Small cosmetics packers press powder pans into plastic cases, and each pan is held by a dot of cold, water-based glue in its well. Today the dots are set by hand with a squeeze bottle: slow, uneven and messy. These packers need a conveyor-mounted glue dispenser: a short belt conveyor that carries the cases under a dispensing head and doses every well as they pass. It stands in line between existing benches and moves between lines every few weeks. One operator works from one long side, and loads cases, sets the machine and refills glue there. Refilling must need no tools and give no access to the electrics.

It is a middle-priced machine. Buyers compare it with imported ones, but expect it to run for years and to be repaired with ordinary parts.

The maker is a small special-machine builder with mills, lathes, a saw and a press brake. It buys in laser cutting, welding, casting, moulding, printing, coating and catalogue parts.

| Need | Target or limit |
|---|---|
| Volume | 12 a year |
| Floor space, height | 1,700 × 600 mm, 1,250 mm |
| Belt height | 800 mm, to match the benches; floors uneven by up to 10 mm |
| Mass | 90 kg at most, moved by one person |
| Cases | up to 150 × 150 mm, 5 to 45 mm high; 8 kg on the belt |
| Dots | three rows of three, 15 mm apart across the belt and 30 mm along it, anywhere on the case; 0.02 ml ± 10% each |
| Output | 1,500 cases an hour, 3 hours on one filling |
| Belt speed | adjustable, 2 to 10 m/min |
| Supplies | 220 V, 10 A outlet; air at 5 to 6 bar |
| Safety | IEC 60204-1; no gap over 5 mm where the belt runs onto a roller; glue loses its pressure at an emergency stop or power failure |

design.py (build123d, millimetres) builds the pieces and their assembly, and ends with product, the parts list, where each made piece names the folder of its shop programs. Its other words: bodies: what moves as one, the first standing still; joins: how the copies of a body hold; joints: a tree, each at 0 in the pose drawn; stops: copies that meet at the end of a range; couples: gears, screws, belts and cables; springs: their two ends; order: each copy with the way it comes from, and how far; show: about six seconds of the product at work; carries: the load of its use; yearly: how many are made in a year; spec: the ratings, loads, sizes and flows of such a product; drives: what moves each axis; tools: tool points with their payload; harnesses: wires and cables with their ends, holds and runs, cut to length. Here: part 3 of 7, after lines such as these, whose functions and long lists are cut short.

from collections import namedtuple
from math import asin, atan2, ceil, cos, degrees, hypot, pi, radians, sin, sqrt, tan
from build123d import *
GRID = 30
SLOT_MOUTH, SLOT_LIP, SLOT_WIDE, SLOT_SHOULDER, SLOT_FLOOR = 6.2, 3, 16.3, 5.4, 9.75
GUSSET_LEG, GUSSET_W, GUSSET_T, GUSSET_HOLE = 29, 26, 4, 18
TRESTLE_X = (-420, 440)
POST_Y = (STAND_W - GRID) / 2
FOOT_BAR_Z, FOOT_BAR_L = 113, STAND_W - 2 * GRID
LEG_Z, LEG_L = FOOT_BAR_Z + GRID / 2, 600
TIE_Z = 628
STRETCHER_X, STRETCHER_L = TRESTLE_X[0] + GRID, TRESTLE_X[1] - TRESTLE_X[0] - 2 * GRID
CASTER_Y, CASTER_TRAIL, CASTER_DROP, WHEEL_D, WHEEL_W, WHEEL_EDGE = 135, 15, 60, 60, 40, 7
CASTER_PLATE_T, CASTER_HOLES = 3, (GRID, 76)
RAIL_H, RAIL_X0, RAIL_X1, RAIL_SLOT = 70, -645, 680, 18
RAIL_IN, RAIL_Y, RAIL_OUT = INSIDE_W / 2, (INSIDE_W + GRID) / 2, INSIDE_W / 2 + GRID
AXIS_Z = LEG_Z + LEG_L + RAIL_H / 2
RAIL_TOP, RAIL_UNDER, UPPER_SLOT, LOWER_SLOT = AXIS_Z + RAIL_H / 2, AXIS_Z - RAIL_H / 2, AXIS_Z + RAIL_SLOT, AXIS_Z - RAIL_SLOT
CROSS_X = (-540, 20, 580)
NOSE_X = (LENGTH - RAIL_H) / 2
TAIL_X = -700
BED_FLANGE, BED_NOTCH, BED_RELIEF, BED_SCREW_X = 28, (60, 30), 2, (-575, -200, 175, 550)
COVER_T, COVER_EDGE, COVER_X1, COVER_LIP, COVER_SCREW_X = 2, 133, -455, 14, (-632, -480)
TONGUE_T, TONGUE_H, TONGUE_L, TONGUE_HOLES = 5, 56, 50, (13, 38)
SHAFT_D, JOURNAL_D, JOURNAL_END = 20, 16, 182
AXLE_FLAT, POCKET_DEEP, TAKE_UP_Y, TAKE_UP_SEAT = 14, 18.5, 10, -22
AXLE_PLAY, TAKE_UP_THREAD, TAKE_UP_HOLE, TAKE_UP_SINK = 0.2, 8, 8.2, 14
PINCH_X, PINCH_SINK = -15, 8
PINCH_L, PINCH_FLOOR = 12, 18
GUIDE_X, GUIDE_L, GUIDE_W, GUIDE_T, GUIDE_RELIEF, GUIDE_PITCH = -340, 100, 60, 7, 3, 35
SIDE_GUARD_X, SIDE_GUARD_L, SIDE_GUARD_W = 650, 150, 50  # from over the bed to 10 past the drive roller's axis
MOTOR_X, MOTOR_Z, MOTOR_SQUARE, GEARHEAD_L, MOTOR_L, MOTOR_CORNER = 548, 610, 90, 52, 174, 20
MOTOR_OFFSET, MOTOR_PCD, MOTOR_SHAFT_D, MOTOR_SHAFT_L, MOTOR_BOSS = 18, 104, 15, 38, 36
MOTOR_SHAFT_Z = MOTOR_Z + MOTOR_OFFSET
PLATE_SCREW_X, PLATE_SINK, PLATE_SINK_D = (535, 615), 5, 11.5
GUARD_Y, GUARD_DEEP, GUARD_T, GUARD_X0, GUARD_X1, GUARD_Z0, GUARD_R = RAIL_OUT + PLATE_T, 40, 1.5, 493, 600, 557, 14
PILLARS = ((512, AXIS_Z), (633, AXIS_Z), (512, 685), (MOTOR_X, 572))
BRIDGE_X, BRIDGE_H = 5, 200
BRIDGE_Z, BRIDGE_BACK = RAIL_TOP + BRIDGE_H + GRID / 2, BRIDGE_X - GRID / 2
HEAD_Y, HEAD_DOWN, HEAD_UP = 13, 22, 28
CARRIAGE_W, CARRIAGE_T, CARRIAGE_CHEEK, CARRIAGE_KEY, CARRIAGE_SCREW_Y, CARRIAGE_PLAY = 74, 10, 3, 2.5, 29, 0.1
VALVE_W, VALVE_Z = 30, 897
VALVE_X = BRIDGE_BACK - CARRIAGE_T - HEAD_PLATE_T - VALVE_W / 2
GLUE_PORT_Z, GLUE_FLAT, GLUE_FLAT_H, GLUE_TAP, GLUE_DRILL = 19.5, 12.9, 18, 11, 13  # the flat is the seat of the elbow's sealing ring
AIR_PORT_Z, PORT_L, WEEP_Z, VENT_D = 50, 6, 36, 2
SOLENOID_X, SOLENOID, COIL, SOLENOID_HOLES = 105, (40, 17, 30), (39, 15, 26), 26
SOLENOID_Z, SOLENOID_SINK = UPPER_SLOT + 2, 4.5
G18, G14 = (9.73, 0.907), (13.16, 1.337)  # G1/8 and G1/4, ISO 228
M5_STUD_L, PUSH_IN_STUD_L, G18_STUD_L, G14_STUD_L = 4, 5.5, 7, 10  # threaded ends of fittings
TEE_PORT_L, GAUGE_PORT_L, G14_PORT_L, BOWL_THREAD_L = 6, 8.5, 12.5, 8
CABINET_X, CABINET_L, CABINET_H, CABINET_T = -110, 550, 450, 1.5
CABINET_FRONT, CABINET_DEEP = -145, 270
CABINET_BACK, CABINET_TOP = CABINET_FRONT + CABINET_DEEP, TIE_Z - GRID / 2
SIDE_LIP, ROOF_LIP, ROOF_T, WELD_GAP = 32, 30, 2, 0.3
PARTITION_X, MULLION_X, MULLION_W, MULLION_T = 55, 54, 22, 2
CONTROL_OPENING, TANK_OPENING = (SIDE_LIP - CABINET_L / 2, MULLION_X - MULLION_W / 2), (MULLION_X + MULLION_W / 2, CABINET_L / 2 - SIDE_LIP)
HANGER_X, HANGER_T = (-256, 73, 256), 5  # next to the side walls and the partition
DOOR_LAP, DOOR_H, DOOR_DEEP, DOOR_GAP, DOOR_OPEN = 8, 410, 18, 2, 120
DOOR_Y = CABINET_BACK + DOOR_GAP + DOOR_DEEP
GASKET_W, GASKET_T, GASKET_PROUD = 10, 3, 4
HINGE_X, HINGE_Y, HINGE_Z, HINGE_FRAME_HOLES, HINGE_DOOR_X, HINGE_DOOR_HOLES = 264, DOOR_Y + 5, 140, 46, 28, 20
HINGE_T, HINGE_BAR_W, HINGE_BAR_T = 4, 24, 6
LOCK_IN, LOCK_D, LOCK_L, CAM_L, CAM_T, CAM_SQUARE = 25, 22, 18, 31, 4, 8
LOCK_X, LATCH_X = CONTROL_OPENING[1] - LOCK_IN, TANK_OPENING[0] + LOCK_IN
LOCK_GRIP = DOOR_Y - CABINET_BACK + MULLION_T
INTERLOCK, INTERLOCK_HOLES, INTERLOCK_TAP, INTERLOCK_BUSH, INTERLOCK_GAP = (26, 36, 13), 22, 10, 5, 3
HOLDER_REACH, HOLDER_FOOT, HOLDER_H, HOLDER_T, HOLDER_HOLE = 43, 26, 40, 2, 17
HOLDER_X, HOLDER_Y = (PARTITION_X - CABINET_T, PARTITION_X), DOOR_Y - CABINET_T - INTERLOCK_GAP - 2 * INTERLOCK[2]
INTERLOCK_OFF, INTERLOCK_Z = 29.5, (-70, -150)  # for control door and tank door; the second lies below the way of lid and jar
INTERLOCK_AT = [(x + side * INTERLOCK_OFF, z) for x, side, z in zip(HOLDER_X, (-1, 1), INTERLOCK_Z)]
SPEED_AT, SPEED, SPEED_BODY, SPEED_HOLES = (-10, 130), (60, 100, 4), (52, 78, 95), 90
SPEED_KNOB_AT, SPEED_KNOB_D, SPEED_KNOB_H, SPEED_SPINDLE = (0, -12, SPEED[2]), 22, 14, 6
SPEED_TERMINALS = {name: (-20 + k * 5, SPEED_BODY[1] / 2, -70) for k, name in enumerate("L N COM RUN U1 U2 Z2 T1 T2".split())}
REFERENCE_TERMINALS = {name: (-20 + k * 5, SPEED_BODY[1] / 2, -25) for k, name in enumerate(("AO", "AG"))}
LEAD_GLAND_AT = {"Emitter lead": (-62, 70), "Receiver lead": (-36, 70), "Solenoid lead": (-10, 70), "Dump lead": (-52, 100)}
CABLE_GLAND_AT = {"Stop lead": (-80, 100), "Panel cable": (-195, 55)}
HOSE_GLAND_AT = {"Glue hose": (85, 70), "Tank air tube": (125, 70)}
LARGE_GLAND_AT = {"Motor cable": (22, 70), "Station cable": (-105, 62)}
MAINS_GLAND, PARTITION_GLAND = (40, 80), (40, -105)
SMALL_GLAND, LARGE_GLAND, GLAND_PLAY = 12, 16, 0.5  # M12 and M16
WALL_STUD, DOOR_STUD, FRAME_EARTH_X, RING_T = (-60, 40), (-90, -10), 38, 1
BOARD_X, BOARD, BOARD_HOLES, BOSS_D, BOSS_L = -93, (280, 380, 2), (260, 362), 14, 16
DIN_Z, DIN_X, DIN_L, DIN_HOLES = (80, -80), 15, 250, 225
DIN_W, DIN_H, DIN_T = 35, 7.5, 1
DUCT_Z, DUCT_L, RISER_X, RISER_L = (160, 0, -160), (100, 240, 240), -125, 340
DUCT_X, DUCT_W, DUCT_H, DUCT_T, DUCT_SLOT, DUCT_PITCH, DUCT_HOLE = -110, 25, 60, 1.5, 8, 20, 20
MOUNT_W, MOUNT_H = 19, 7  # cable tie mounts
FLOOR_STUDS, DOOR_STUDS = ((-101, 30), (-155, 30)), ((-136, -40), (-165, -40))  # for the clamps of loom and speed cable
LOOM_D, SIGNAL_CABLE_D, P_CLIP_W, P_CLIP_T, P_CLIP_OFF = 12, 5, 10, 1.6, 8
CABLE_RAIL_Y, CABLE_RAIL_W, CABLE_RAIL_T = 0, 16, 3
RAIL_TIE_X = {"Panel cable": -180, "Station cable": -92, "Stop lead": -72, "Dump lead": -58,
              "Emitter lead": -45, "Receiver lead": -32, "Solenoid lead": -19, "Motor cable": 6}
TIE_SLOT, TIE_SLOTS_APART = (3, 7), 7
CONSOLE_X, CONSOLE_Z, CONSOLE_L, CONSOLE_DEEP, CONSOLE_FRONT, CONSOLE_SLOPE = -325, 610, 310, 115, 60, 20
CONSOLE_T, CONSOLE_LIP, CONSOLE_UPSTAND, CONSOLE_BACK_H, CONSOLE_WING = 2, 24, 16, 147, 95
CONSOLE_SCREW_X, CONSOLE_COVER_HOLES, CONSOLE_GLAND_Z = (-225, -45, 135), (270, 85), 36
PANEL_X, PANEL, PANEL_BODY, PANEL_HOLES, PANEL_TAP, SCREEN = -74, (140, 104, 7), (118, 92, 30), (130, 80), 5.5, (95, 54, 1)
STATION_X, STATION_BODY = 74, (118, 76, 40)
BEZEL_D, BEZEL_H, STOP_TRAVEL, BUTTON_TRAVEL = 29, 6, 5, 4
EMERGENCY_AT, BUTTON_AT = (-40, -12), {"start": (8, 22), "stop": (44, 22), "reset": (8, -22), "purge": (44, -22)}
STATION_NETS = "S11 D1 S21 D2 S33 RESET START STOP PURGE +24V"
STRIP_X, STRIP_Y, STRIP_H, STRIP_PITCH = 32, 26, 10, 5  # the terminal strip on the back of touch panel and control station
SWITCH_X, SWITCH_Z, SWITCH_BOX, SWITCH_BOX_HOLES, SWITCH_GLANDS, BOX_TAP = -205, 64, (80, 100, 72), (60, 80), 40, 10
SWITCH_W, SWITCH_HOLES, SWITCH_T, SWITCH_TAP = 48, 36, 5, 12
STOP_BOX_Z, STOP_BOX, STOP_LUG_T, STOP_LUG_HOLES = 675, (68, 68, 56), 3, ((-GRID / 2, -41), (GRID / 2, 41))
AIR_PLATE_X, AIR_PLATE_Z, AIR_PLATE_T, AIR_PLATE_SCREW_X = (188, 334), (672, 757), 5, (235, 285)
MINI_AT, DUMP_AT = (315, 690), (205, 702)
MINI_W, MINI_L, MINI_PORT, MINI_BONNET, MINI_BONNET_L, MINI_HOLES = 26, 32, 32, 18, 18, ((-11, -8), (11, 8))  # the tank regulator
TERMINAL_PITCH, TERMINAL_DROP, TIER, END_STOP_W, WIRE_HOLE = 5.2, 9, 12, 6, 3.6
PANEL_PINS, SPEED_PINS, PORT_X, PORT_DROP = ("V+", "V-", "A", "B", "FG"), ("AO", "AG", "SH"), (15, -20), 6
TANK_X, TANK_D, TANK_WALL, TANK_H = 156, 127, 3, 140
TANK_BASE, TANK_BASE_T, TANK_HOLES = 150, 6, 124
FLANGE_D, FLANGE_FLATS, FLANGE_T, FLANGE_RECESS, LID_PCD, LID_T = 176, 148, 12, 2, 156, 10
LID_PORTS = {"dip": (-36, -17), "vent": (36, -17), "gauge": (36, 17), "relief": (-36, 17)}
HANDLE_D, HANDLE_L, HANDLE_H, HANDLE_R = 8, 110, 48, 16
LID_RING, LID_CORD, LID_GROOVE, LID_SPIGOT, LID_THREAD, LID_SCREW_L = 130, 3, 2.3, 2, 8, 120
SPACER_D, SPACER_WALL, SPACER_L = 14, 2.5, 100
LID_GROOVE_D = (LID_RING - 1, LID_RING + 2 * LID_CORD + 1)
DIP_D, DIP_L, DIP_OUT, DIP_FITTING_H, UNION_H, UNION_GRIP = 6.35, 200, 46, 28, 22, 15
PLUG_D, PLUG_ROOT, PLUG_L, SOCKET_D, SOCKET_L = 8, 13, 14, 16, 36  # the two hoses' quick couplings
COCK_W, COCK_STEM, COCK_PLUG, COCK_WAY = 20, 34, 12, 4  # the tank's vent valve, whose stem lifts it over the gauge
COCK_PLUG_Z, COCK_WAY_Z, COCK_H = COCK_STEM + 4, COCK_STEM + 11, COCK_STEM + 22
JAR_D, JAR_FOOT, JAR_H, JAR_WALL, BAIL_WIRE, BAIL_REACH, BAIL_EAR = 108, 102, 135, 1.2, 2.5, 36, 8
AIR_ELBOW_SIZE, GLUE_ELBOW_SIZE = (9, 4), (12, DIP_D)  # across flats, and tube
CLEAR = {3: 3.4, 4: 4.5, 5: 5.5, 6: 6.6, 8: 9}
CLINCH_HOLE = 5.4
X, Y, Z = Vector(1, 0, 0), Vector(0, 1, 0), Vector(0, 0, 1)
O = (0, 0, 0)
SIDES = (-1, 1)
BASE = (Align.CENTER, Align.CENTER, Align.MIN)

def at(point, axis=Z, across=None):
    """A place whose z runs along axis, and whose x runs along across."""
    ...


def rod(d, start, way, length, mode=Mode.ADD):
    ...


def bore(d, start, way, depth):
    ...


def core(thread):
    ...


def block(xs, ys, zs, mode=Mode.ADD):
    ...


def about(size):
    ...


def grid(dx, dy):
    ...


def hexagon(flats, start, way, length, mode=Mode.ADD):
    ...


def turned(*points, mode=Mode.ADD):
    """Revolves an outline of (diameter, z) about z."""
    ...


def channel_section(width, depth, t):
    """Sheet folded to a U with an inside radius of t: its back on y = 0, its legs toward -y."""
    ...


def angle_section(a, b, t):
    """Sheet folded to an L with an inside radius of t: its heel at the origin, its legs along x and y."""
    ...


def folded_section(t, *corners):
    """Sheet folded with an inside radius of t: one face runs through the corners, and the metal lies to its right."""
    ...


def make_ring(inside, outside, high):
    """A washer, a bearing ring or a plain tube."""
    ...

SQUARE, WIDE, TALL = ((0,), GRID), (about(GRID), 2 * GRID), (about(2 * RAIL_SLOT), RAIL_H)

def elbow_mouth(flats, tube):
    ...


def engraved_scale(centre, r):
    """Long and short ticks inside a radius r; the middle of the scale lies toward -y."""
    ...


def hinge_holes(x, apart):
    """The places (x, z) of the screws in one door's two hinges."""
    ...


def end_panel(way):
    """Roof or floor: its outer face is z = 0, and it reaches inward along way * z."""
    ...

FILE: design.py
def make_cabinet_roof():
    glands = [(SMALL_GLAND, *place) for place in (LEAD_GLAND_AT | CABLE_GLAND_AT | HOSE_GLAND_AT).values()] + [(LARGE_GLAND, *place) for place in LARGE_GLAND_AT.values()]
    holes = [(d + GLAND_PLAY, x, y) for d, x, y in glands] + [(CLEAR[6], x, y) for x in HANGER_X for y in WIDE[0]] + [(CLEAR[6], FRAME_EARTH_X, WIDE[0][0])]
    with BuildPart() as roof:
        end_panel(-1)
        for d, x, y in holes:
            bore(d, (x, y, 0), -Z, ROOF_T)
    return roof.part


def make_hanger_plate():
    """Clamps the roof to the stretcher over its whole width."""
    with BuildPart() as plate:
        with BuildSketch():
            RectangleRounded(GRID, 2 * GRID, 3)
            with GridLocations(0, GRID, 1, 2):
                Circle(CLEAR[6] / 2, mode=Mode.SUBTRACT)
        extrude(amount=HANGER_T)
    return plate.part


def make_cabinet_floor():
    with BuildPart() as floor:
        end_panel(1)
        for x, y in grid(TANK_HOLES, TANK_HOLES):
            bore(CLEAR[6], (TANK_X + x, y, 0), Z, ROOF_T)
        for stud in FLOOR_STUDS:
            bore(4, stud, Z, ROOF_T)
        bore(10, (TANK_X, -100, 0), Z, ROOF_T)  # drains and vents the tank's room
    return floor.part


def make_partition():
    """Keeps glue and air from the electrics. Its rear corners clear the folds of roof and floor."""
    with BuildPart() as partition:
        block((-CABINET_T, 0), (CABINET_FRONT + CABINET_T, CABINET_BACK - ROOF_T), about(CABINET_H - 2 * ROOF_T))
        chamfer(partition.edges().filter_by(Axis.X).group_by(Axis.Y)[-1], ROOF_T)
        for z in (middle + off for middle in INTERLOCK_Z for off in about(INTERLOCK_HOLES)):
            bore(CLEAR[4], (0, HOLDER_Y - HOLDER_HOLE, z), -X, CABINET_T)
        bore(SMALL_GLAND + GLAND_PLAY, (0, *PARTITION_GLAND), -X, CABINET_T)
    return partition.part


def make_mullion():
    """Welded across the partition's edge: both doors shut on it, and their cams catch behind it."""
    with BuildPart() as mullion:
        block(about(MULLION_W), (-MULLION_T, 0), about(CABINET_H - 2 * (ROOF_LIP + WELD_GAP)))
    return mullion.part


def make_cable_rail():
    """A bar from the left wall to the partition, under which the cables from the roof are tied."""
    with BuildPart() as rail:
        block((CABINET_T - CABINET_L / 2, PARTITION_X - CABINET_T), about(CABLE_RAIL_W), (0, CABLE_RAIL_T))
        with BuildSketch():
            with Locations(*[(x + side, 0) for x in RAIL_TIE_X.values() for side in about(TIE_SLOTS_APART)]):
                SlotOverall(*TIE_SLOT[::-1], rotation=90)
        extrude(amount=CABLE_RAIL_T, mode=Mode.SUBTRACT)
    return rail.part


def make_plate_boss():
    with BuildPart() as boss:
        turned((6, 0), (BOSS_D, 0), (BOSS_D, BOSS_L - 0.5), (BOSS_D - 1, BOSS_L), (6, BOSS_L))
    return boss.part


def hinge_bar(edge, length, apart):
    """Welded behind a sheet at y = 0, it takes the hinges' screws, and their moment when the door meets its stop. The screws lie on x = 0."""
    block((-edge, HINGE_BAR_W - edge), (-HINGE_BAR_T, 0), about(length))
    for x, z in hinge_holes(0, apart):
        bore(4, (x, 0, z), -Y, HINGE_BAR_T)


def make_frame_hinge_bar():
    with BuildPart() as bar:
        hinge_bar(CABINET_L / 2 - 2 * CABINET_T - HINGE_X, CABINET_H - 2 * ROOF_T, HINGE_FRAME_HOLES)
    return bar.part


def make_door_hinge_bar():
    with BuildPart() as bar:
        hinge_bar(HINGE_BAR_W / 2, DOOR_H - 4 * CABINET_T, HINGE_DOOR_HOLES)
    return bar.part


def door_pan(opening, hinge_side, lock_x, magnet):
    """A shallow pan that laps over an opening; its outer face is y = 0. Its rims meet corner to corner, and are welded there."""
    middle, wide, bend = Pos(sum(opening) / 2, 0, 0), opening[1] - opening[0] + 2 * DOOR_LAP, 2 * CABINET_T
    for plane, across, along in ((Plane.XY, wide, DOOR_H), (Plane.ZY, DOOR_H, wide)):
        extrude(middle * (plane * channel_section(across, DOOR_DEEP, CABINET_T)), along / 2 - bend, both=True)
        with Locations(middle * plane.location), GridLocations(across - CABINET_T, 0, 2, 1):
            block(about(CABINET_T), (-DOOR_DEEP, -bend), about(along - 2 * (CABINET_T + WELD_GAP)))
    bore(LOCK_D + 0.5, (lock_x, 0, 0), -Y, CABINET_T)
    for x, z in hinge_holes(hinge_side * (HINGE_X - HINGE_DOOR_X), HINGE_DOOR_HOLES) + [(magnet[0], magnet[1] + off) for off in about(INTERLOCK_HOLES)]:
        bore(CLEAR[4], (x, 0, z), -Y, CABINET_T)


def make_control_door():
    with BuildPart() as door:
        door_pan(CONTROL_OPENING, -1, LOCK_X, INTERLOCK_AT[0])
        with BuildSketch(Plane.XZ):
            with Locations(SPEED_AT):
                RectangleRounded(SPEED_BODY[0] + 1, SPEED_BODY[1] + 1, 1)
                with GridLocations(0, SPEED_HOLES, 1, 2):
                    Circle(CLEAR[4] / 2)
            with Locations(*DOOR_STUDS):
                Circle(4 / 2)
        extrude(amount=CABINET_T, mode=Mode.SUBTRACT)
    return door.part


def make_tank_door():
    """The operator changes the glue jar here, while the electrics stay locked. Opening it vents the tank."""
    with BuildPart() as door:
        door_pan(TANK_OPENING, 1, LATCH_X, INTERLOCK_AT[1])
    return door.part


def make_door_gasket():
    """One frame round both openings; the doors' rims press into it."""
    wide, high = TANK_OPENING[1] - CONTROL_OPENING[0] + 2 * (DOOR_LAP + GASKET_PROUD), DOOR_H + 2 * GASKET_PROUD
    bare = DOOR_LAP + GASKET_PROUD - GASKET_W
    with BuildPart() as gasket:
        with BuildSketch():
            RectangleRounded(wide, high, 6)
            for left, right in (CONTROL_OPENING, TANK_OPENING):
                with Locations(((left + right) / 2, 0)):
                    RectangleRounded(right - left + 2 * bare, high - 2 * GASKET_W, 2, mode=Mode.SUBTRACT)
        extrude(amount=GASKET_T)
    return gasket.part


def make_hinge_base():
    """The pin is the z axis. The web behind the knuckles stops the open door."""
    foot = CABINET_BACK - HINGE_Y
    with BuildPart() as base:
        block(about(14), (foot, foot + HINGE_T), about(HINGE_FRAME_HOLES + 12))
        block(about(10), (foot, 0), about(32))
        Cylinder(5, 32)
        block(about(10), (-5.5, 5), about(16.2), Mode.SUBTRACT)
        Cylinder(2, 32)
        for z in about(HINGE_FRAME_HOLES):
            bore(CLEAR[4], (0, foot, z), Y, HINGE_T)
    return base.part


def make_hinge_leaf():
    face = DOOR_Y - HINGE_Y
    with BuildPart() as leaf:
        Cylinder(5, 16)
        block((0, 12), (face, face + HINGE_T), about(16))
        block((12, HINGE_DOOR_X + 8), (face, face + HINGE_T), about(HINGE_DOOR_HOLES + 14))
        Hole(2.05)
        for z in about(HINGE_DOOR_HOLES):
            bore(CLEAR[4], (HINGE_DOOR_X, face, z), Y, HINGE_T)
    return leaf.part


def make_lock_housing():
    with BuildPart() as housing:
        turned((12.1, -LOCK_L), (LOCK_D, -LOCK_L), (LOCK_D, 0), (28, 0), (26, 4), (16.1, 4), (16.1, -6), (12.1, -6))
    return housing.part


def cam_spindle():
    """Turns in the housing, and carries the cam on a square."""
    turned((0, -LOCK_GRIP), (15, -LOCK_GRIP), (15, -LOCK_L - 0.1), (12, -LOCK_L - 0.1), (12, -6), (16, -6), (16, -3), (0, -3))
    block(about(CAM_SQUARE), about(CAM_SQUARE), (-LOCK_GRIP, 0.2 - LOCK_GRIP - CAM_T))
    bore(5, (0, 0, -LOCK_GRIP - CAM_T), Z, 12)


def make_lock_spindle():
    with BuildPart() as spindle:
        cam_spindle()
        block(about(7), about(7), (-3, 4))
    return spindle.part


def make_latch_knob():
    with BuildPart() as knob:
        cam_spindle()
        turned((0, -3), (16, -3), (16, 4.2), (26, 4.2), (24, 9), (0, 9))
        with BuildSketch(Plane.XY.offset(7)):
            SlotOverall(48, 8, rotation=90)
        extrude(amount=18)
        fillet(knob.edges().group_by(Axis.Z)[-1], 2)
    return knob.part


def make_lock_cam():
    """Ramps on both edges draw the door onto its gasket."""
    with BuildPart() as cam:
        with BuildSketch():
            with Locations(((CAM_L - 10) / 2, 0)):
                RectangleRounded(CAM_L + 10, 18, 5)
            Rectangle(CAM_SQUARE + 0.2, CAM_SQUARE + 0.2, mode=Mode.SUBTRACT)
        extrude(amount=CAM_T)
        with BuildSketch(Plane.YZ.offset(14)):
            Polygon((2, 0), (9, 0), (9, CAM_T - 1), align=None)
            mirror(about=Plane.YZ)
        extrude(amount=CAM_L, mode=Mode.SUBTRACT)
    return cam.part


def interlock_housing():
    """Screwed on from behind, at z = 0."""
    with BuildSketch() as outline:
        RectangleRounded(*INTERLOCK[:2], 3)
    extrude(outline.sketch, INTERLOCK[2])
    for y in about(INTERLOCK_HOLES):
        bore(4, (0, y, 0), Z, INTERLOCK_TAP)


INTERLOCK_OUTLET = at((0, INTERLOCK[1] / 2, INTERLOCK[2] / 2), Y)


def make_interlock_switch():
    with BuildPart() as switch:
        interlock_housing()
        rod(8, INTERLOCK_OUTLET.position, Y, INTERLOCK_BUSH)
    return switch.part


def make_interlock_magnet():
    with BuildPart() as magnet:
        interlock_housing()
    return magnet.part


def make_interlock_holder():
    """Its heel is the z axis: the foot along y lies on the partition, and the leg along x carries the switch."""
    with BuildPart() as holder:
        extrude(angle_section(HOLDER_REACH, HOLDER_FOOT, HOLDER_T), HOLDER_H / 2, both=True)
        fillet(holder.edges().filter_by(Axis.Y).group_by(Axis.X)[-1] + holder.edges().filter_by(Axis.X).group_by(Axis.Y)[-1], 3)
        for z in about(INTERLOCK_HOLES):
            bore(CLEAR[4], (INTERLOCK_OFF, 0, z), Y, HOLDER_T)
            bore(CLINCH_HOLE, (0, HOLDER_HOLE, z), X, HOLDER_T)
    return holder.part


DIN_SCREWS = [(DIN_X + x, z) for z in DIN_Z for x in about(DIN_HOLES)]
DUCT_SCREWS = [(DUCT_X + x, z) for z, length in zip(DUCT_Z, DUCT_L) for x in (DUCT_HOLE, length - DUCT_HOLE)] + [(RISER_X, z) for z in about(RISER_L - 4 * DUCT_HOLE)]


def make_mounting_plate():
    """Its face is y = 0."""
    with BuildPart() as plate:
        with BuildSketch(Plane.XZ):
            RectangleRounded(*BOARD[:2], 4)
            with Locations(*grid(*BOARD_HOLES)):
                Circle(7 / 2, mode=Mode.SUBTRACT)
            with Locations(*DIN_SCREWS, *DUCT_SCREWS):
                Circle(CLINCH_HOLE / 2, mode=Mode.SUBTRACT)
        extrude(amount=BOARD[2])
    return plate.part


def make_din_rail():
    """Top-hat rail 35 x 7.5 along x."""
    half = [(13.5, 0), (13.5, DIN_H - DIN_T), (DIN_W / 2, DIN_H - DIN_T), (DIN_W / 2, DIN_H), (12.5, DIN_H), (12.5, DIN_T)]
    with BuildPart() as rail:
        with BuildSketch(Plane.YZ):
            Polygon(*half, *[(-y, z) for y, z in half[::-1]], align=None)
        extrude(amount=DIN_L / 2, both=True)
        with GridLocations(DIN_HOLES, 0, 2, 1):
            Hole(CLEAR[4] / 2)
    return rail.part


def terminals(device):
    """Each terminal's name, and the mouth of its wire hole; the upper ones lie toward -y."""
    return [(name, Vector((k % device.poles - (device.poles - 1) / 2) * device.wide / device.poles, side * device.high / 2, device.shoulder - TERMINAL_DROP - k // device.poles * TIER))
            for side, names in zip(SIDES, (device.upper, device.lower)) for k, name in enumerate(names.split())]


def rail_foot(wide):
    """The recess and the two barbs that clip over a top-hat rail, whose face is z = 0."""
    block(about(wide), about(DIN_W), (-DIN_T, 0), Mode.SUBTRACT)
    with BuildSketch(Plane.YZ) as mouth:
        Polygon((-DIN_W / 2 - 0.5, -3), (DIN_W / 2 + 0.5, -3), (DIN_W / 2 - 0.6, -DIN_T), (0.6 - DIN_W / 2, -DIN_T), align=None)
    extrude(mouth.sketch, wide / 2, both=True, mode=Mode.SUBTRACT)


def nose_height(device):
    return min(45, device.high / 2)


def make_rail_device(device):
    with BuildPart() as housing:
        block(about(device.wide), about(device.high), (-3, device.shoulder))
        block(about(device.wide), about(nose_height(device)), (device.shoulder, device.deep))
        rail_foot(device.wide)
        for _, mouth in terminals(device):
            inward = Y * (-1 if mouth.Y > 0 else 1)
            bore(WIRE_HOLE, mouth, inward, 4)
            bore(WIRE_HOLE, Vector(mouth.X, mouth.Y, device.shoulder) + inward * 6, -Z, 3)
    return housing.part


def make_terminal_block(device):
    """A seam between each two poles."""
    with BuildPart() as row:
        add(make_rail_device(device))
        with GridLocations(TERMINAL_PITCH, 0, device.poles - 1, 1):
            block(about(0.3), about(device.high), (2, device.deep), Mode.SUBTRACT)
    return row.part


def make_circuit_breaker(device):
    """One lever across both poles, switched on."""
    with BuildPart() as breaker:
        add(make_rail_device(device))
        with Locations((0, 8, device.deep - 3)):
            with GridLocations(device.wide / 2, 0, 2, 1):
                Cylinder(7, 12, rotation=(0, 90, 0))
            Box(device.wide - 4, 4, 16, rotation=(40, 0, 0), align=BASE)
    return breaker.part


def make_power_supply(device):
    """Vented above and below."""
    with BuildPart() as supply:
        add(make_rail_device(device))
        with GridLocations(4, device.high, 7, 2):
            block(about(2), about(4), (2, 17), Mode.SUBTRACT)
    return supply.part


def port_terminals(device):
    """The mouths of the spring terminals in the PLC's two ports."""
    return {pin: Vector(x + (k - (len(pins) - 1) / 2) * STRIP_PITCH, -nose_height(device) / 2, device.deep - PORT_DROP)
            for x, pins in zip(PORT_X, (PANEL_PINS, SPEED_PINS)) for k, pin in enumerate(pins)}


def make_plc(device):
    """A lamp for each terminal, and the programming socket."""
    with BuildPart() as plc:
        add(make_rail_device(device))
        wire_holes(port_terminals(device), Y)
        with BuildSketch(Plane.XY.offset(device.deep)):
            with GridLocations(device.wide / device.poles, 32, device.poles, 2):
                Circle(1.5)
            with Locations((-28, 0)):
                RectangleRounded(16, 10, 1)
        extrude(amount=-2, mode=Mode.SUBTRACT)
    return plc.part


def make_end_stop():
    with BuildPart() as stop:
        block(about(END_STOP_W), about(44), (-3, 28))
        chamfer(stop.edges().filter_by(Axis.X).group_by(Axis.Z)[-1], 8)
        rail_foot(END_STOP_W)
    return stop.part


def make_duct(length, junctions=()):
    """Where another duct meets it, the fingers toward -y are broken out."""
    with BuildPart() as duct:
        block(about(length), about(DUCT_W), (0, DUCT_H))
        block(about(length), about(DUCT_W + 1), (DUCT_H - 2, DUCT_H))
        block(about(length), about(DUCT_W - 2 * DUCT_T), (DUCT_T, DUCT_H), Mode.SUBTRACT)
        with GridLocations(DUCT_PITCH, 0, length // DUCT_PITCH, 1):
            block(about(DUCT_SLOT), about(2 * DUCT_W), (8, DUCT_H), Mode.SUBTRACT)
        for x in junctions:
            block((x - DUCT_PITCH, x + DUCT_PITCH), (-DUCT_W, 0), (8, DUCT_H), Mode.SUBTRACT)
        with GridLocations(length - (4 if junctions else 2) * DUCT_HOLE, 0, 2, 1):
            Hole(CLEAR[4] / 2)
    return duct.part


def tie_saddle():
    """A block with a tunnel each way for a cable tie."""
    block(about(MOUNT_W), about(MOUNT_W), (0, 2.5))
    block(about(11), about(11), (0, MOUNT_H))
    for sizes in ((5, MOUNT_W), (MOUNT_W, 5)):
        block(*map(about, sizes), (2.5, MOUNT_H - 2), Mode.SUBTRACT)


def make_tie_mount():
    with BuildPart() as mount:
        tie_saddle()
    return mount.part


def make_slot_mount():
    """Two barbed legs snap into a slot that runs along x."""
    flank = SLOT_MOUTH / 2
    with BuildPart() as mount:
        tie_saddle()
        with BuildSketch(Plane.YZ):
            Polygon((flank - 1.1, 0), (flank - 1.1, -6), (flank - 0.4, -6), (flank + 0.5, -SLOT_LIP), (flank, -SLOT_LIP), (flank, 0), align=None)
            mirror(about=Plane.YZ)
        extrude(amount=5, both=True)
    return mount.part


def p_clip_axis(d):
    return at((0, P_CLIP_OFF + d / 2, P_CLIP_T + d / 2), X)


def make_p_clip(d):
    """Its doubled tab lies round the origin, and its eye is closed on a bundle along x."""
    _, *centre = p_clip_axis(d).position
    with BuildPart() as clip:
        with BuildSketch(Plane.YZ):
            Rectangle(centre[0], P_CLIP_T, align=Align.MIN)
            with Locations(tuple(centre)):
                Circle(d / 2 + P_CLIP_T)
                Circle(d / 2 + 0.05, mode=Mode.SUBTRACT)
        extrude(amount=P_CLIP_W / 2, both=True)
        rod(P_CLIP_W, O, Z, P_CLIP_T)
        Hole(CLEAR[4] / 2)
    return clip.part


def make_duct_lid(length):
    with BuildPart() as lid:
        block(about(length), about(DUCT_W + 3), (-3.5, 1.2))
        block(about(length), about(DUCT_W + 1), (-2, 0), Mode.SUBTRACT)
        block(about(length), about(DUCT_W), (-3.5, 0), Mode.SUBTRACT)
    return lid.part


def wire_holes(mouths, way):
    for mouth in mouths.values():
        bore(WIRE_HOLE, mouth, way, 4)


def make_speed_controller():
    """The belt's speed is set on the touch panel, and comes as 0 to 10 V from the PLC; the knob only limits it, and is set once."""
    with BuildPart() as controller:
        with BuildSketch():
            RectangleRounded(*SPEED[:2], 3)
            with GridLocations(0, SPEED_HOLES, 1, 2):
                Circle(CLEAR[4] / 2, mode=Mode.SUBTRACT)
        extrude(amount=SPEED[2])
        block(about(SPEED_BODY[0]), about(SPEED_BODY[1]), (-SPEED_BODY[2], 0))
        rod(SPEED_SPINDLE, SPEED_KNOB_AT, Z, SPEED_KNOB_H - 3)
        engraved_scale(SPEED_KNOB_AT, SPEED_KNOB_D / 2 + 6)
        block(about(20), (16, 29), (0, SPEED[2] + 4))
        wire_holes(SPEED_TERMINALS | REFERENCE_TERMINALS, -Y)
    return controller.part


def make_speed_knob():
    """Its mark points to the middle of the scale."""
    with BuildPart() as knob:
        turned((0, 0.5), (SPEED_KNOB_D, 0.5), (SPEED_KNOB_D - 2, SPEED_KNOB_H - 1), (SPEED_KNOB_D - 4, SPEED_KNOB_H), (0, SPEED_KNOB_H))
        bore(SPEED_SPINDLE + 0.1, O, Z, SPEED_KNOB_H - 3)
        block(about(1), (-SPEED_KNOB_D, -2), (SPEED_KNOB_H - 0.5, SPEED_KNOB_H), Mode.SUBTRACT)
    return knob.part


# ---------------------------------------------------------------- Console: its origin lies on the rail's face, under the middle of its hood

def desk_height(y):
    return CONSOLE_FRONT + (CONSOLE_DEEP - y) * tan(radians(CONSOLE_SLOPE))


def on_desk(x):
    """A place on the hood's slope, whose y runs downhill."""
    middle = CONSOLE_DEEP / 2 + CONSOLE_T
    return Pos(x, middle, desk_height(middle)) * Rot(-CONSOLE_SLOPE, 0, 0)


def strip_terminals(names, x, body):
    """The mouths in the strip on a unit's back; they look uphill, at the glands."""
    return {name: (x + (k - (len(names) - 1) / 2) * STRIP_PITCH, STRIP_Y, -body[2] - STRIP_H / 2) for k, name in enumerate(names)}


PANEL_TERMINALS = strip_terminals(PANEL_PINS, STRIP_X, PANEL_BODY)
STATION_TERMINALS = strip_terminals(STATION_NETS.split(), -STRIP_X, STATION_BODY)
CONSOLE_GLAND_X = {"Panel cable": PANEL_X + STRIP_X, "Station cable": STATION_X - STRIP_X}
CONSOLE_COVER_SCREWS = [(x, CONSOLE_DEEP / 2 + y) for y, x in grid(*CONSOLE_COVER_HOLES[::-1])]


def make_console_back():
    """Hangs in the rail's lower slot and leans on the leg; its wing carries the main switch."""
    holes = [(CLEAR[6], x, LOWER_SLOT - CONSOLE_Z) for x in CONSOLE_SCREW_X] + [(CLEAR[4], SWITCH_X + x, SWITCH_Z + z) for x, z in grid(*SWITCH_BOX_HOLES)]
    holes += [(d + GLAND_PLAY, x, CONSOLE_GLAND_Z) for d, x in zip((SMALL_GLAND, LARGE_GLAND), CONSOLE_GLAND_X.values())]
    with BuildPart() as back:
        extrude(Plane.YZ.offset(CONSOLE_L / 2) * angle_section(CONSOLE_LIP, CONSOLE_BACK_H, CONSOLE_T), CONSOLE_L + CONSOLE_WING, dir=-X)
        fillet(back.edges().filter_by(Axis.Y).group_by(Axis.Z)[-1] + back.edges().filter_by(Axis.Z).group_by(Axis.Y)[-1].sort_by(Axis.X)[:1], 5)
        for d, x, z in holes:
            bore(d, (x, 0, z), Y, CONSOLE_T)
        for hole in CONSOLE_COVER_SCREWS[:2]:
            bore(CLINCH_HOLE, hole, Z, CONSOLE_T)
    return back.part

def make_console_hood():
    """Upstand, slope, front and lip, folded from one sheet."""
    face = 2 * CONSOLE_T
    corners = [(face, desk_height(face) + CONSOLE_UPSTAND), (face, desk_height(face)), (CONSOLE_DEEP, CONSOLE_FRONT), (CONSOLE_DEEP, 0), (CONSOLE_DEEP - CONSOLE_LIP, 0)]
    with BuildPart() as hood:
        extrude(Plane.YZ * folded_section(CONSOLE_T, *corners), CONSOLE_L / 2, both=True)
        for x, body in ((PANEL_X, PANEL_BODY), (STATION_X, STATION_BODY)):
            with BuildSketch(Plane(on_desk(x))):
                RectangleRounded(body[0] + 1, body[1] + 1, 1)
                with Locations(*grid(*PANEL_HOLES)):
                    Circle(CLEAR[3] / 2)
            extrude(amount=-CONSOLE_T, mode=Mode.SUBTRACT)
        for hole in CONSOLE_COVER_SCREWS[2:]:
            bore(CLINCH_HOLE, hole, Z, CONSOLE_T)
    return hood.part


def make_console_end():
    """Welded in between back and hood."""
    t, front = CONSOLE_T, CONSOLE_DEEP - CONSOLE_T
    sheet = t / cos(radians(CONSOLE_SLOPE))
    with BuildPart() as end:
        with BuildSketch(Plane.YZ) as outline:
            Polygon((t, t), (front, t), (front, desk_height(front) - sheet), (t, desk_height(t) - sheet), align=None)
            fillet(outline.vertices().sort_by(Axis.Y)[:3], t)
            with Locations((CONSOLE_DEEP / 2, t)):
                Rectangle(CONSOLE_DEEP - 2 * (CONSOLE_LIP + WELD_GAP), 2 * t)
        extrude(amount=t / 2, both=True)
    return end.part


def make_console_cover():
    """Comes off underneath for wiring."""
    with BuildPart() as cover:
        with BuildSketch():
            with Locations((0, CONSOLE_DEEP / 2)):
                RectangleRounded(CONSOLE_L, CONSOLE_DEEP - 4 * CONSOLE_T, 3)
            with Locations(*CONSOLE_COVER_SCREWS):
                Circle(CLEAR[4] / 2, mode=Mode.SUBTRACT)
        extrude(amount=-CABINET_T)
    return cover.part


def desk_unit(body, mouths):
    """A bezel on z = 0 that is screwed on from behind, its body, and the terminal strip on its back."""
    xs = [mouth[0] for mouth in mouths.values()]
    with BuildSketch() as bezel:
        RectangleRounded(*PANEL[:2], 4)
    extrude(bezel.sketch, PANEL[2])
    block(about(body[0]), about(body[1]), (-body[2], 0))
    block((min(xs) - 4, max(xs) + 4), (STRIP_Y, STRIP_Y + STRIP_H), (-body[2] - STRIP_H, -body[2]))
    for x, y in grid(*PANEL_HOLES):
        bore(3, (x, y, 0), Z, PANEL_TAP)
    wire_holes(mouths, Y)


def make_touch_panel():
    with BuildPart() as panel:
        desk_unit(PANEL_BODY, PANEL_TERMINALS)
        block(about(SCREEN[0]), about(SCREEN[1]), (PANEL[2] - 2 * SCREEN[2], PANEL[2]), Mode.SUBTRACT)
    return panel.part


def make_touch_screen():
    with BuildPart() as screen:
        Box(*SCREEN, align=BASE)
    return screen.part


def button_bezel(x, y, z):
    rod(BEZEL_D, (x, y, z), Z, BEZEL_H)
    bore(22.1, (x, y, z + BEZEL_H), -Z, 20)


def make_control_station():
    with BuildPart() as station:
        desk_unit(STATION_BODY, STATION_TERMINALS)
        for place in (EMERGENCY_AT, *BUTTON_AT.values()):
            button_bezel(*place, PANEL[2])
    return station.part


def enclosure(wide, high, deep):
    """A moulded box on z = 0, with the seam of its lid; y runs downward."""
    with BuildSketch() as outline:
        RectangleRounded(wide, high, 5)
    extrude(outline.sketch, deep)
    with BuildSketch(Plane.XY.offset(deep - 12)) as seam:
        RectangleRounded(wide, high, 5)
        RectangleRounded(wide - 1, high - 1, 4.5, mode=Mode.SUBTRACT)
    extrude(seam.sketch, 0.6, mode=Mode.SUBTRACT)


def box_entry(box, x=0):
    """The tapped hole for a gland in an enclosure's underside."""
    return at((x, box[1] / 2, box[2] / 2), Y)


def make_stop_box():
    with BuildPart() as box:
        enclosure(*STOP_BOX)
        button_bezel(0, 0, STOP_BOX[2])
        with BuildSketch():
            with Locations(*STOP_LUG_HOLES):
                RectangleRounded(12, 20, 3)
                Circle(CLEAR[4] / 2, mode=Mode.SUBTRACT)
        extrude(amount=STOP_LUG_T)
        bore(SMALL_GLAND, box_entry(STOP_BOX).position, -Y, BOX_TAP)
    return box.part


def make_main_switch():
    """In a box of its own, with a through terminal for the earth, so that nothing in cabinet or console stays live."""
    with BuildPart() as switch:
        enclosure(*SWITCH_BOX)
        bore(6.2, (0, 0, SWITCH_BOX[2]), -Z, 14)
        for x, y in grid(SWITCH_HOLES, SWITCH_HOLES):
            bore(4, (x, y, SWITCH_BOX[2]), -Z, SWITCH_TAP)
        for hole in grid(*SWITCH_BOX_HOLES):
            bore(4, hole, Z, BOX_TAP)
        for x in about(SWITCH_GLANDS):
            bore(LARGE_GLAND, box_entry(SWITCH_BOX, x).position, -Y, BOX_TAP)
    return switch.part


def make_switch_plate():
    with BuildPart() as plate:
        with BuildSketch():
            RectangleRounded(SWITCH_W, SWITCH_W, 3)
            Circle(3.05, mode=Mode.SUBTRACT)
            with Locations(*grid(SWITCH_HOLES, SWITCH_HOLES)):
                Circle(CLEAR[4] / 2, mode=Mode.SUBTRACT)
        extrude(amount=SWITCH_T)
    return plate.part


def make_switch_handle():
    with BuildPart() as handle:
        turned((0, -12), (6, -12), (6, SWITCH_T), (32, SWITCH_T), (30, SWITCH_T + 6), (0, SWITCH_T + 6))
        with BuildSketch(Plane.XY.offset(SWITCH_T + 4)):
            SlotOverall(36, 9, rotation=90)
        extrude(amount=16)
        bore(7, (-5, 9, SWITCH_T + 13), X, 10)  # for a padlock
    return handle.part


def make_stop_button():
    with BuildPart() as button:
        turned((0, -14), (22, -14), (22, STOP_TRAVEL), (40, STOP_TRAVEL), (40, STOP_TRAVEL + 12), (0, STOP_TRAVEL + 12))
        fillet(button.edges().group_by(Axis.Z)[-1], 6)
    return button.part


def make_push_button():
    with BuildPart() as button:
        turned((0, -14), (22, -14), (22, 1), (20, 2), (0, 2))
    return button.part


# ---------------------------------------------------------------- Glue tank

LID_SCREWS = grid(LID_PCD / sqrt(2), LID_PCD / sqrt(2))
TANK_BORE = TANK_D - 2 * TANK_WALL


def make_tank_base():
    with BuildPart() as base:
        with BuildSketch():
            RectangleRounded(TANK_BASE, TANK_BASE, 10)
        extrude(amount=TANK_BASE_T)
        with Locations(*grid(TANK_HOLES, TANK_HOLES)):
            Hole(6 / 2)
    return base.part


def make_tank_shell():
    return make_ring(TANK_BORE, TANK_D, TANK_H)


def door_flats():
    """Two flats, so that the lid passes the tank door with room for fingers."""
    for side in SIDES:
        block((side * FLANGE_FLATS / 2, side * FLANGE_D), about(FLANGE_D), about(2 * FLANGE_T), Mode.SUBTRACT)


def make_tank_flange():
    (inner, outer), floor = LID_GROOVE_D, FLANGE_T - LID_GROOVE
    with BuildPart() as flange:
        turned((TANK_BORE, FLANGE_RECESS), (TANK_D + 0.4, FLANGE_RECESS), (TANK_D + 0.4, 0), (FLANGE_D, 0), (FLANGE_D, FLANGE_T),
               (outer, FLANGE_T), (outer, floor), (inner, floor), (inner, FLANGE_T), (TANK_BORE, FLANGE_T))
        door_flats()
        with Locations(*LID_SCREWS):
            Hole(LID_THREAD / 2)
    return flange.part


def make_tank_lid():
    with BuildPart() as lid:
        turned((0, -LID_SPIGOT), (TANK_BORE - 2, -LID_SPIGOT), (TANK_BORE - 0.5, -1), (TANK_BORE - 0.5, 0), (FLANGE_D, 0), (FLANGE_D, LID_T - 1), (FLANGE_D - 2, LID_T), (0, LID_T))
        door_flats()
        with Locations(*LID_PORTS.values()):
            Hole(G18[0] / 2)
        with Locations(*LID_SCREWS):
            Hole(CLEAR[LID_THREAD] / 2)
    return lid.part


def bent_rod(d, r, *corners):
    with BuildLine() as path:
        FilletPolyline(*corners, radius=r)
    with BuildSketch(Plane(corners[0], z_dir=Vector(corners[1]) - Vector(corners[0]))) as section:
        Circle(d / 2)
    sweep(section.sketch, path.wire())


def make_lid_handle():
    end = HANDLE_L / 2
    with BuildPart() as handle:
        bent_rod(HANDLE_D, HANDLE_R, (0, -end, 0), (0, -end, HANDLE_H), (0, end, HANDLE_H), (0, end, 0))
    return handle.part


def make_dip_tube():
    return make_ring(DIP_D - 2, DIP_D, DIP_L)


def make_dip_fitting():
    """Bored through: the ferrule under its nut grips and seals the dip tube."""
    with BuildPart() as fitting:
        rod(G18[0], (0, 0, -G18_STUD_L), Z, DIP_FITTING_H + G18_STUD_L)
        hexagon(14, O, Z, 6)
        hexagon(14, (0, 0, DIP_FITTING_H), -Z, 12)
        Hole(DIP_D / 2)
    return fitting.part


def coupling_plug(z):
    """The plug of a quick coupling, toward -y."""
    rod(PLUG_D + 3, (0, 0, z), -Y, PLUG_ROOT)
    rod(PLUG_D, (0, 0, z), -Y, PLUG_ROOT + PLUG_L)
    bore(COCK_WAY, (0, 0, z), -Y, PLUG_ROOT + PLUG_L)


def make_tube_union():
    """An elbow on the dip tube, with the plug of the glue's coupling."""
    with BuildPart() as union:
        hexagon(14, O, Z, 12)
        rod(11, O, Z, UNION_H)
        block(about(13), about(13), [UNION_H + z for z in about(13)])
        coupling_plug(UNION_H)
        bore(DIP_D, O, Z, UNION_GRIP)
        bore(4.8, O, Z, UNION_H + 2.4)
    return union.part


def make_coupling_socket(tube):
    """It swivels on the plug, and is freed by drawing back its sleeve. The locking balls, and the poppet that then shuts the hose, are left out"""
    with BuildPart() as socket:
        turned((PLUG_D, 0), (SOCKET_D, 0), (SOCKET_D, PLUG_L), (SOCKET_D - 3, PLUG_L), (SOCKET_D - 3, SOCKET_L - 1), (SOCKET_D - 5, SOCKET_L),
               (0, SOCKET_L), (0, PLUG_L), (PLUG_D, PLUG_L))
        bore(tube, (0, 0, SOCKET_L), -Z, 14)
        Hole(COCK_WAY / 2)
    return socket.part


def make_vent_valve():
    """Stands on the lid. The air comes in from -y, and the vent looks toward x, away from the operator."""
    with BuildPart() as valve:
        block(about(COCK_W), about(COCK_W), (COCK_STEM, COCK_H))
        fillet(valve.edges().filter_by(Axis.Z), 3)
        hexagon(14, O, Z, COCK_STEM)
        rod(G18[0], O, -Z, G18_STUD_L)
        coupling_plug(COCK_WAY_Z)
        bore(COCK_PLUG, (0, 0, COCK_PLUG_Z), Z, COCK_H)
        bore(COCK_WAY, (0, 0, COCK_WAY_Z), X, COCK_W)
        Hole(COCK_WAY / 2)
    return valve.part


def make_vent_knob():
    """Its plug joins the tank to the inlet; a quarter turn shuts the inlet and joins the tank to the vent."""
    with BuildPart() as knob:
        turned((0, COCK_PLUG_Z), (COCK_PLUG - 0.05, COCK_PLUG_Z), (COCK_PLUG - 0.05, COCK_H), (COCK_W - 2, COCK_H), (COCK_W - 2, COCK_H + 4), (0, COCK_H + 4))
        with BuildSketch(Plane.XY.offset(COCK_H + 2)):
            SlotOverall(30, 6, rotation=90)
        extrude(amount=14)
        bore(COCK_WAY + 1, O, Z, COCK_WAY_Z + 3)
        bore(COCK_WAY, (0, 0, COCK_WAY_Z), -Y, COCK_W)
    return knob.part


def make_wing_screw():
    wing = [(6, 3.7), (15.5, 10), (20, 18.4), (13.6, 20.8), (6, 10.4)]
    with BuildPart() as screw:
        turned((0, -LID_SCREW_L), (core(LID_THREAD), -LID_SCREW_L), (LID_THREAD, 0.6 - LID_SCREW_L), (LID_THREAD, 0), (16, 0), (12.8, 10.4), (0, 10.4))
        with BuildSketch(Plane.XZ):
            Polygon(*wing, align=None)
            mirror(about=Plane.YZ)
        extrude(amount=1.6, both=True)
    return screw.part


def make_lid_spacer():
    """Lifts a wing screw's grip over the lid's fittings and handle, where a hand has room all round it."""
    return make_ring(SPACER_D - 2 * SPACER_WALL, SPACER_D, SPACER_L)


AIR_PLATE_TAPS = {3: [(MINI_AT[0] + x, AIR_PLATE_T, MINI_AT[1] + z) for x, z in MINI_HOLES],
                  4: [(DUMP_AT[0] + SOLENOID_Z - UPPER_SLOT, AIR_PLATE_T, DUMP_AT[1] + z) for z in about(SOLENOID_HOLES)]}


def make_glue_air_plate():
    """Lies on the rail at y = 0, and carries tank regulator and dump valve."""
    with BuildPart() as plate:
        block(AIR_PLATE_X, (0, AIR_PLATE_T), AIR_PLATE_Z)
        fillet(plate.edges().filter_by(Axis.Y), 5)
        for x in AIR_PLATE_SCREW_X:
            bore(CLEAR[6], (x, 0, LOWER_SLOT), Y, AIR_PLATE_T)
        for d, holes in AIR_PLATE_TAPS.items():
            for hole in holes:
                bore(d, hole, -Y, AIR_PLATE_T)
    return plate.part


def make_tank_regulator():
    """Its origin lies between its two push-in ports; the air runs toward -x. Gauge port toward y, bonnet on top."""
    with BuildPart() as regulator:
        Box(MINI_L, MINI_W, MINI_W)
        fillet(regulator.edges().filter_by(Axis.Y), 3)
        rod(MINI_BONNET, (0, 0, MINI_W / 2), Z, MINI_BONNET_L)
        rod(12, (-MINI_PORT, 0, 0), X, 2 * MINI_PORT)
        for side in SIDES:
            bore(6, (side * MINI_PORT, 0, 0), X * -side, 15)
        bore(4, (-MINI_PORT, 0, 0), X, 2 * MINI_PORT)
        bore(G18[0], (0, MINI_W / 2, 0), -Y, GAUGE_PORT_L)
        bore(VENT_D, O, Y, MINI_W / 2)
        for x, z in MINI_HOLES:
            bore(CLEAR[3], (x, MINI_W / 2, z), -Y, MINI_W)
    return regulator.part


def make_tank_knob():
    with BuildPart() as knob:
        turned((0, 1), (24, 1), (23, 21), (21, 22), (0, 22))
        bore(MINI_BONNET + 0.2, O, Z, MINI_BONNET_L + 0.1)
        with Locations((0, 0, 6)), PolarLocations(12.5, 10):
            Cylinder(2, 20, align=BASE, mode=Mode.SUBTRACT)
    return knob.part


def make_relief_valve():
    with BuildPart() as valve:
        turned((4, -G18_STUD_L), (G18[0], -G18_STUD_L), (G18[0], 0), (12, 0), (12, 28), (4, 28), (4, 34), (0, 34), (0, 4), (4, 4))
        hexagon(14, O, Z, 7)
        with Locations(at((0, 0, 40), X)):
            Torus(8, 0.8)
    return valve.part


def make_glue_jar():
    """Two ears on its rim take the bail."""
    with BuildPart() as jar:
        turned((0, 0), (JAR_FOOT, 0), (JAR_D, JAR_H), (JAR_D - 2 * JAR_WALL, JAR_H), (JAR_FOOT - 2 * JAR_WALL, JAR_WALL), (0, JAR_WALL))
        for side in SIDES:
            block(about(BAIL_EAR), (side * (JAR_D / 2 - 3), side * JAR_D / 2), (JAR_H - BAIL_EAR, JAR_H + 2 * BAIL_WIRE))
        bore(BAIL_WIRE + 0.2, (0, -JAR_D, JAR_H + BAIL_WIRE / 2), Y, 2 * JAR_D)
    return jar.part


def make_jar_bail():
    """It turns about y. Folded, its corners lie on the jar's rim, and a finger gets round its grip."""
    arm, end = JAR_D / 2 - 8, JAR_D / 2 + 3
    with BuildPart() as bail:
        bent_rod(BAIL_WIRE, 4, (0, -end, 0), (0, -arm, 0), (BAIL_REACH, -arm, 0), (BAIL_REACH, arm, 0), (0, arm, 0), (0, end, 0))
    return bail.part


# ---------------------------------------------------------------- Places

def point(place, z=0):
    return list((place * Pos(0, 0, z)).position)


def lifted(places, height):
    return [place * Pos(0, 0, height) for place in places]


def upright(places):
    """The same places, with x pointing up."""
    return [at(place.position, place.z_axis.direction, Z) for place in places]


def core_screws(bars, kind, length):
    """Button screws in both ends of each bar, their heads one lip clear of it."""
    return [bar * at((x, 0, z), way) for bar in bars for z, way in ((-SLOT_LIP, -Z), (length + SLOT_LIP, Z)) for x in kind[0]]


def gusset_slots(gussets):
    return [gusset * hole for gusset in gussets for hole in (at((GUSSET_HOLE, 0, 0)), at((0, 0, GUSSET_HOLE), X, Z))]


# A name that ends in SLOTS lists places on a profile's face: z outward, x along the slot.
LEGS = [Pos(x, side * RAIL_Y, LEG_Z) for x in TRESTLE_X for side in SIDES]
FEET = [Pos(x, side * POST_Y, 0) for x in TRESTLE_X for side in SIDES]
FOOT_BARS = [at((x, -FOOT_BAR_L / 2, FOOT_BAR_Z), Y) for x in TRESTLE_X]
TIES = [at((x, -RAIL_IN, TIE_Z), Y) for x in TRESTLE_X]
STRETCHER = at((STRETCHER_X, 0, TIE_Z), X)
STAND_GUSSETS = [at((x, side * GRID, TIE_Z), Y * side, way) for x, way in ((STRETCHER_X, X), (STRETCHER_X + STRETCHER_L, -X)) for side in SIDES]
CASTERS = [Pos(x, side * CASTER_Y, FOOT_BAR_Z - GRID / 2) for x in TRESTLE_X for side in SIDES]
WHEELS = [caster * at((0, CASTER_TRAIL, -CASTER_DROP), X) for caster in CASTERS]
CASTER_SLOTS = [caster * at((x, y, 0), -Z, Y) for caster in CASTERS for x, y in grid(*CASTER_HOLES)]

CROSS_MEMBERS = [at((x, -RAIL_IN, LOWER_SLOT), Y) for x in CROSS_X]
BED_SLOTS = [at((x, side * RAIL_IN, UPPER_SLOT), Y * -side) for x in BED_SCREW_X for side in SIDES]
BLOCK_SLOTS = [at((end + way * x, side * RAIL_IN, z), Y * -side) for end, way in ((RAIL_X0, 1), (RAIL_X1, -1)) for side in SIDES for x in TONGUE_HOLES for z in (LOWER_SLOT, UPPER_SLOT)]
NIP_GUARD_SLOTS = BLOCK_SLOTS[9::2]  # the head blocks' upper screws also hold the nip guard
BARE_BLOCK_SLOTS = BLOCK_SLOTS[:8] + BLOCK_SLOTS[8::2]
COVER_SLOTS = [at((x, side * RAIL_Y, RAIL_UNDER), -Z) for x in COVER_SCREW_X for side in SIDES]
GUIDE_SLOTS = [Pos(GUIDE_X + k * GUIDE_PITCH, RAIL_Y, RAIL_TOP) for k in (-1, 0, 1)]
SIDE_GUARDS = [at((SIDE_GUARD_X, side * RAIL_Y, RAIL_TOP), Z, X * side) for side in SIDES]
SIDE_GUARD_SLOTS = [guard * Pos(x, 0, 0) for guard in SIDE_GUARDS for x in about(GUIDE_PITCH)]
DRIVE_ENDS = [at((NOSE_X, 0, AXIS_Z), Y * side) for side in SIDES]
TAIL_ENDS = [at((TAIL_X, 0, AXIS_Z), Y * side) for side in SIDES]
TAKE_UP_SCREWS = [at((TAKE_UP_SEAT - NOSE_X, side * (RAIL_IN + TAKE_UP_Y), AXIS_Z), -X) for side in SIDES]
PINCH_SCREWS = [Pos(PINCH_X - NOSE_X, side * (RAIL_IN + TAKE_UP_Y), AXIS_Z + TAKE_UP_THREAD / 2 + PINCH_L) for side in SIDES]

MOTOR = Pos(MOTOR_X, RAIL_OUT, MOTOR_Z)
GUARD = Pos(MOTOR_X, GUARD_Y, MOTOR_Z)
PLATE_SLOTS = [at((x, RAIL_OUT, z), Y) for x in PLATE_SCREW_X for z in (LOWER_SLOT, UPPER_SLOT)]
KEYED = [(at((MOTOR_X, 0, MOTOR_SHAFT_Z), Y, Z), MOTOR_SHAFT_D), (at((NOSE_X, 0, AXIS_Z), Y, Z), JOURNAL_D)]
GUARD_PILLARS = [at((x, GUARD_Y + GUARD_T, z), Y) for x, z in PILLARS]

BRIDGE_GUSSETS = [at((BRIDGE_X + way * GRID / 2, side * RAIL_Y, RAIL_TOP), Z, X * way) for way in SIDES for side in SIDES]
BRIDGE_GUSSETS += [at((BRIDGE_X, side * RAIL_IN, RAIL_TOP + BRIDGE_H), -Z, Y * -side) for side in SIDES]
VALVE = Pos(VALVE_X, HEAD_Y, VALVE_Z)
AIR_ELBOW = VALVE * at((-VALVE_W / 2, 0, AIR_PORT_Z), -X, -Y)
GLUE_ELBOW = VALVE * at((-GLUE_FLAT, 0, GLUE_PORT_Z), -X, Y)
AIR_MOUTH, GLUE_MOUTH = AIR_ELBOW * elbow_mouth(*AIR_ELBOW_SIZE), GLUE_ELBOW * elbow_mouth(*GLUE_ELBOW_SIZE)
CARRIAGE = Pos(BRIDGE_BACK, HEAD_Y, BRIDGE_Z)
CARRIAGE_SLOTS = [CARRIAGE * at((0, side * CARRIAGE_SCREW_Y, 0), -X) for side in SIDES]
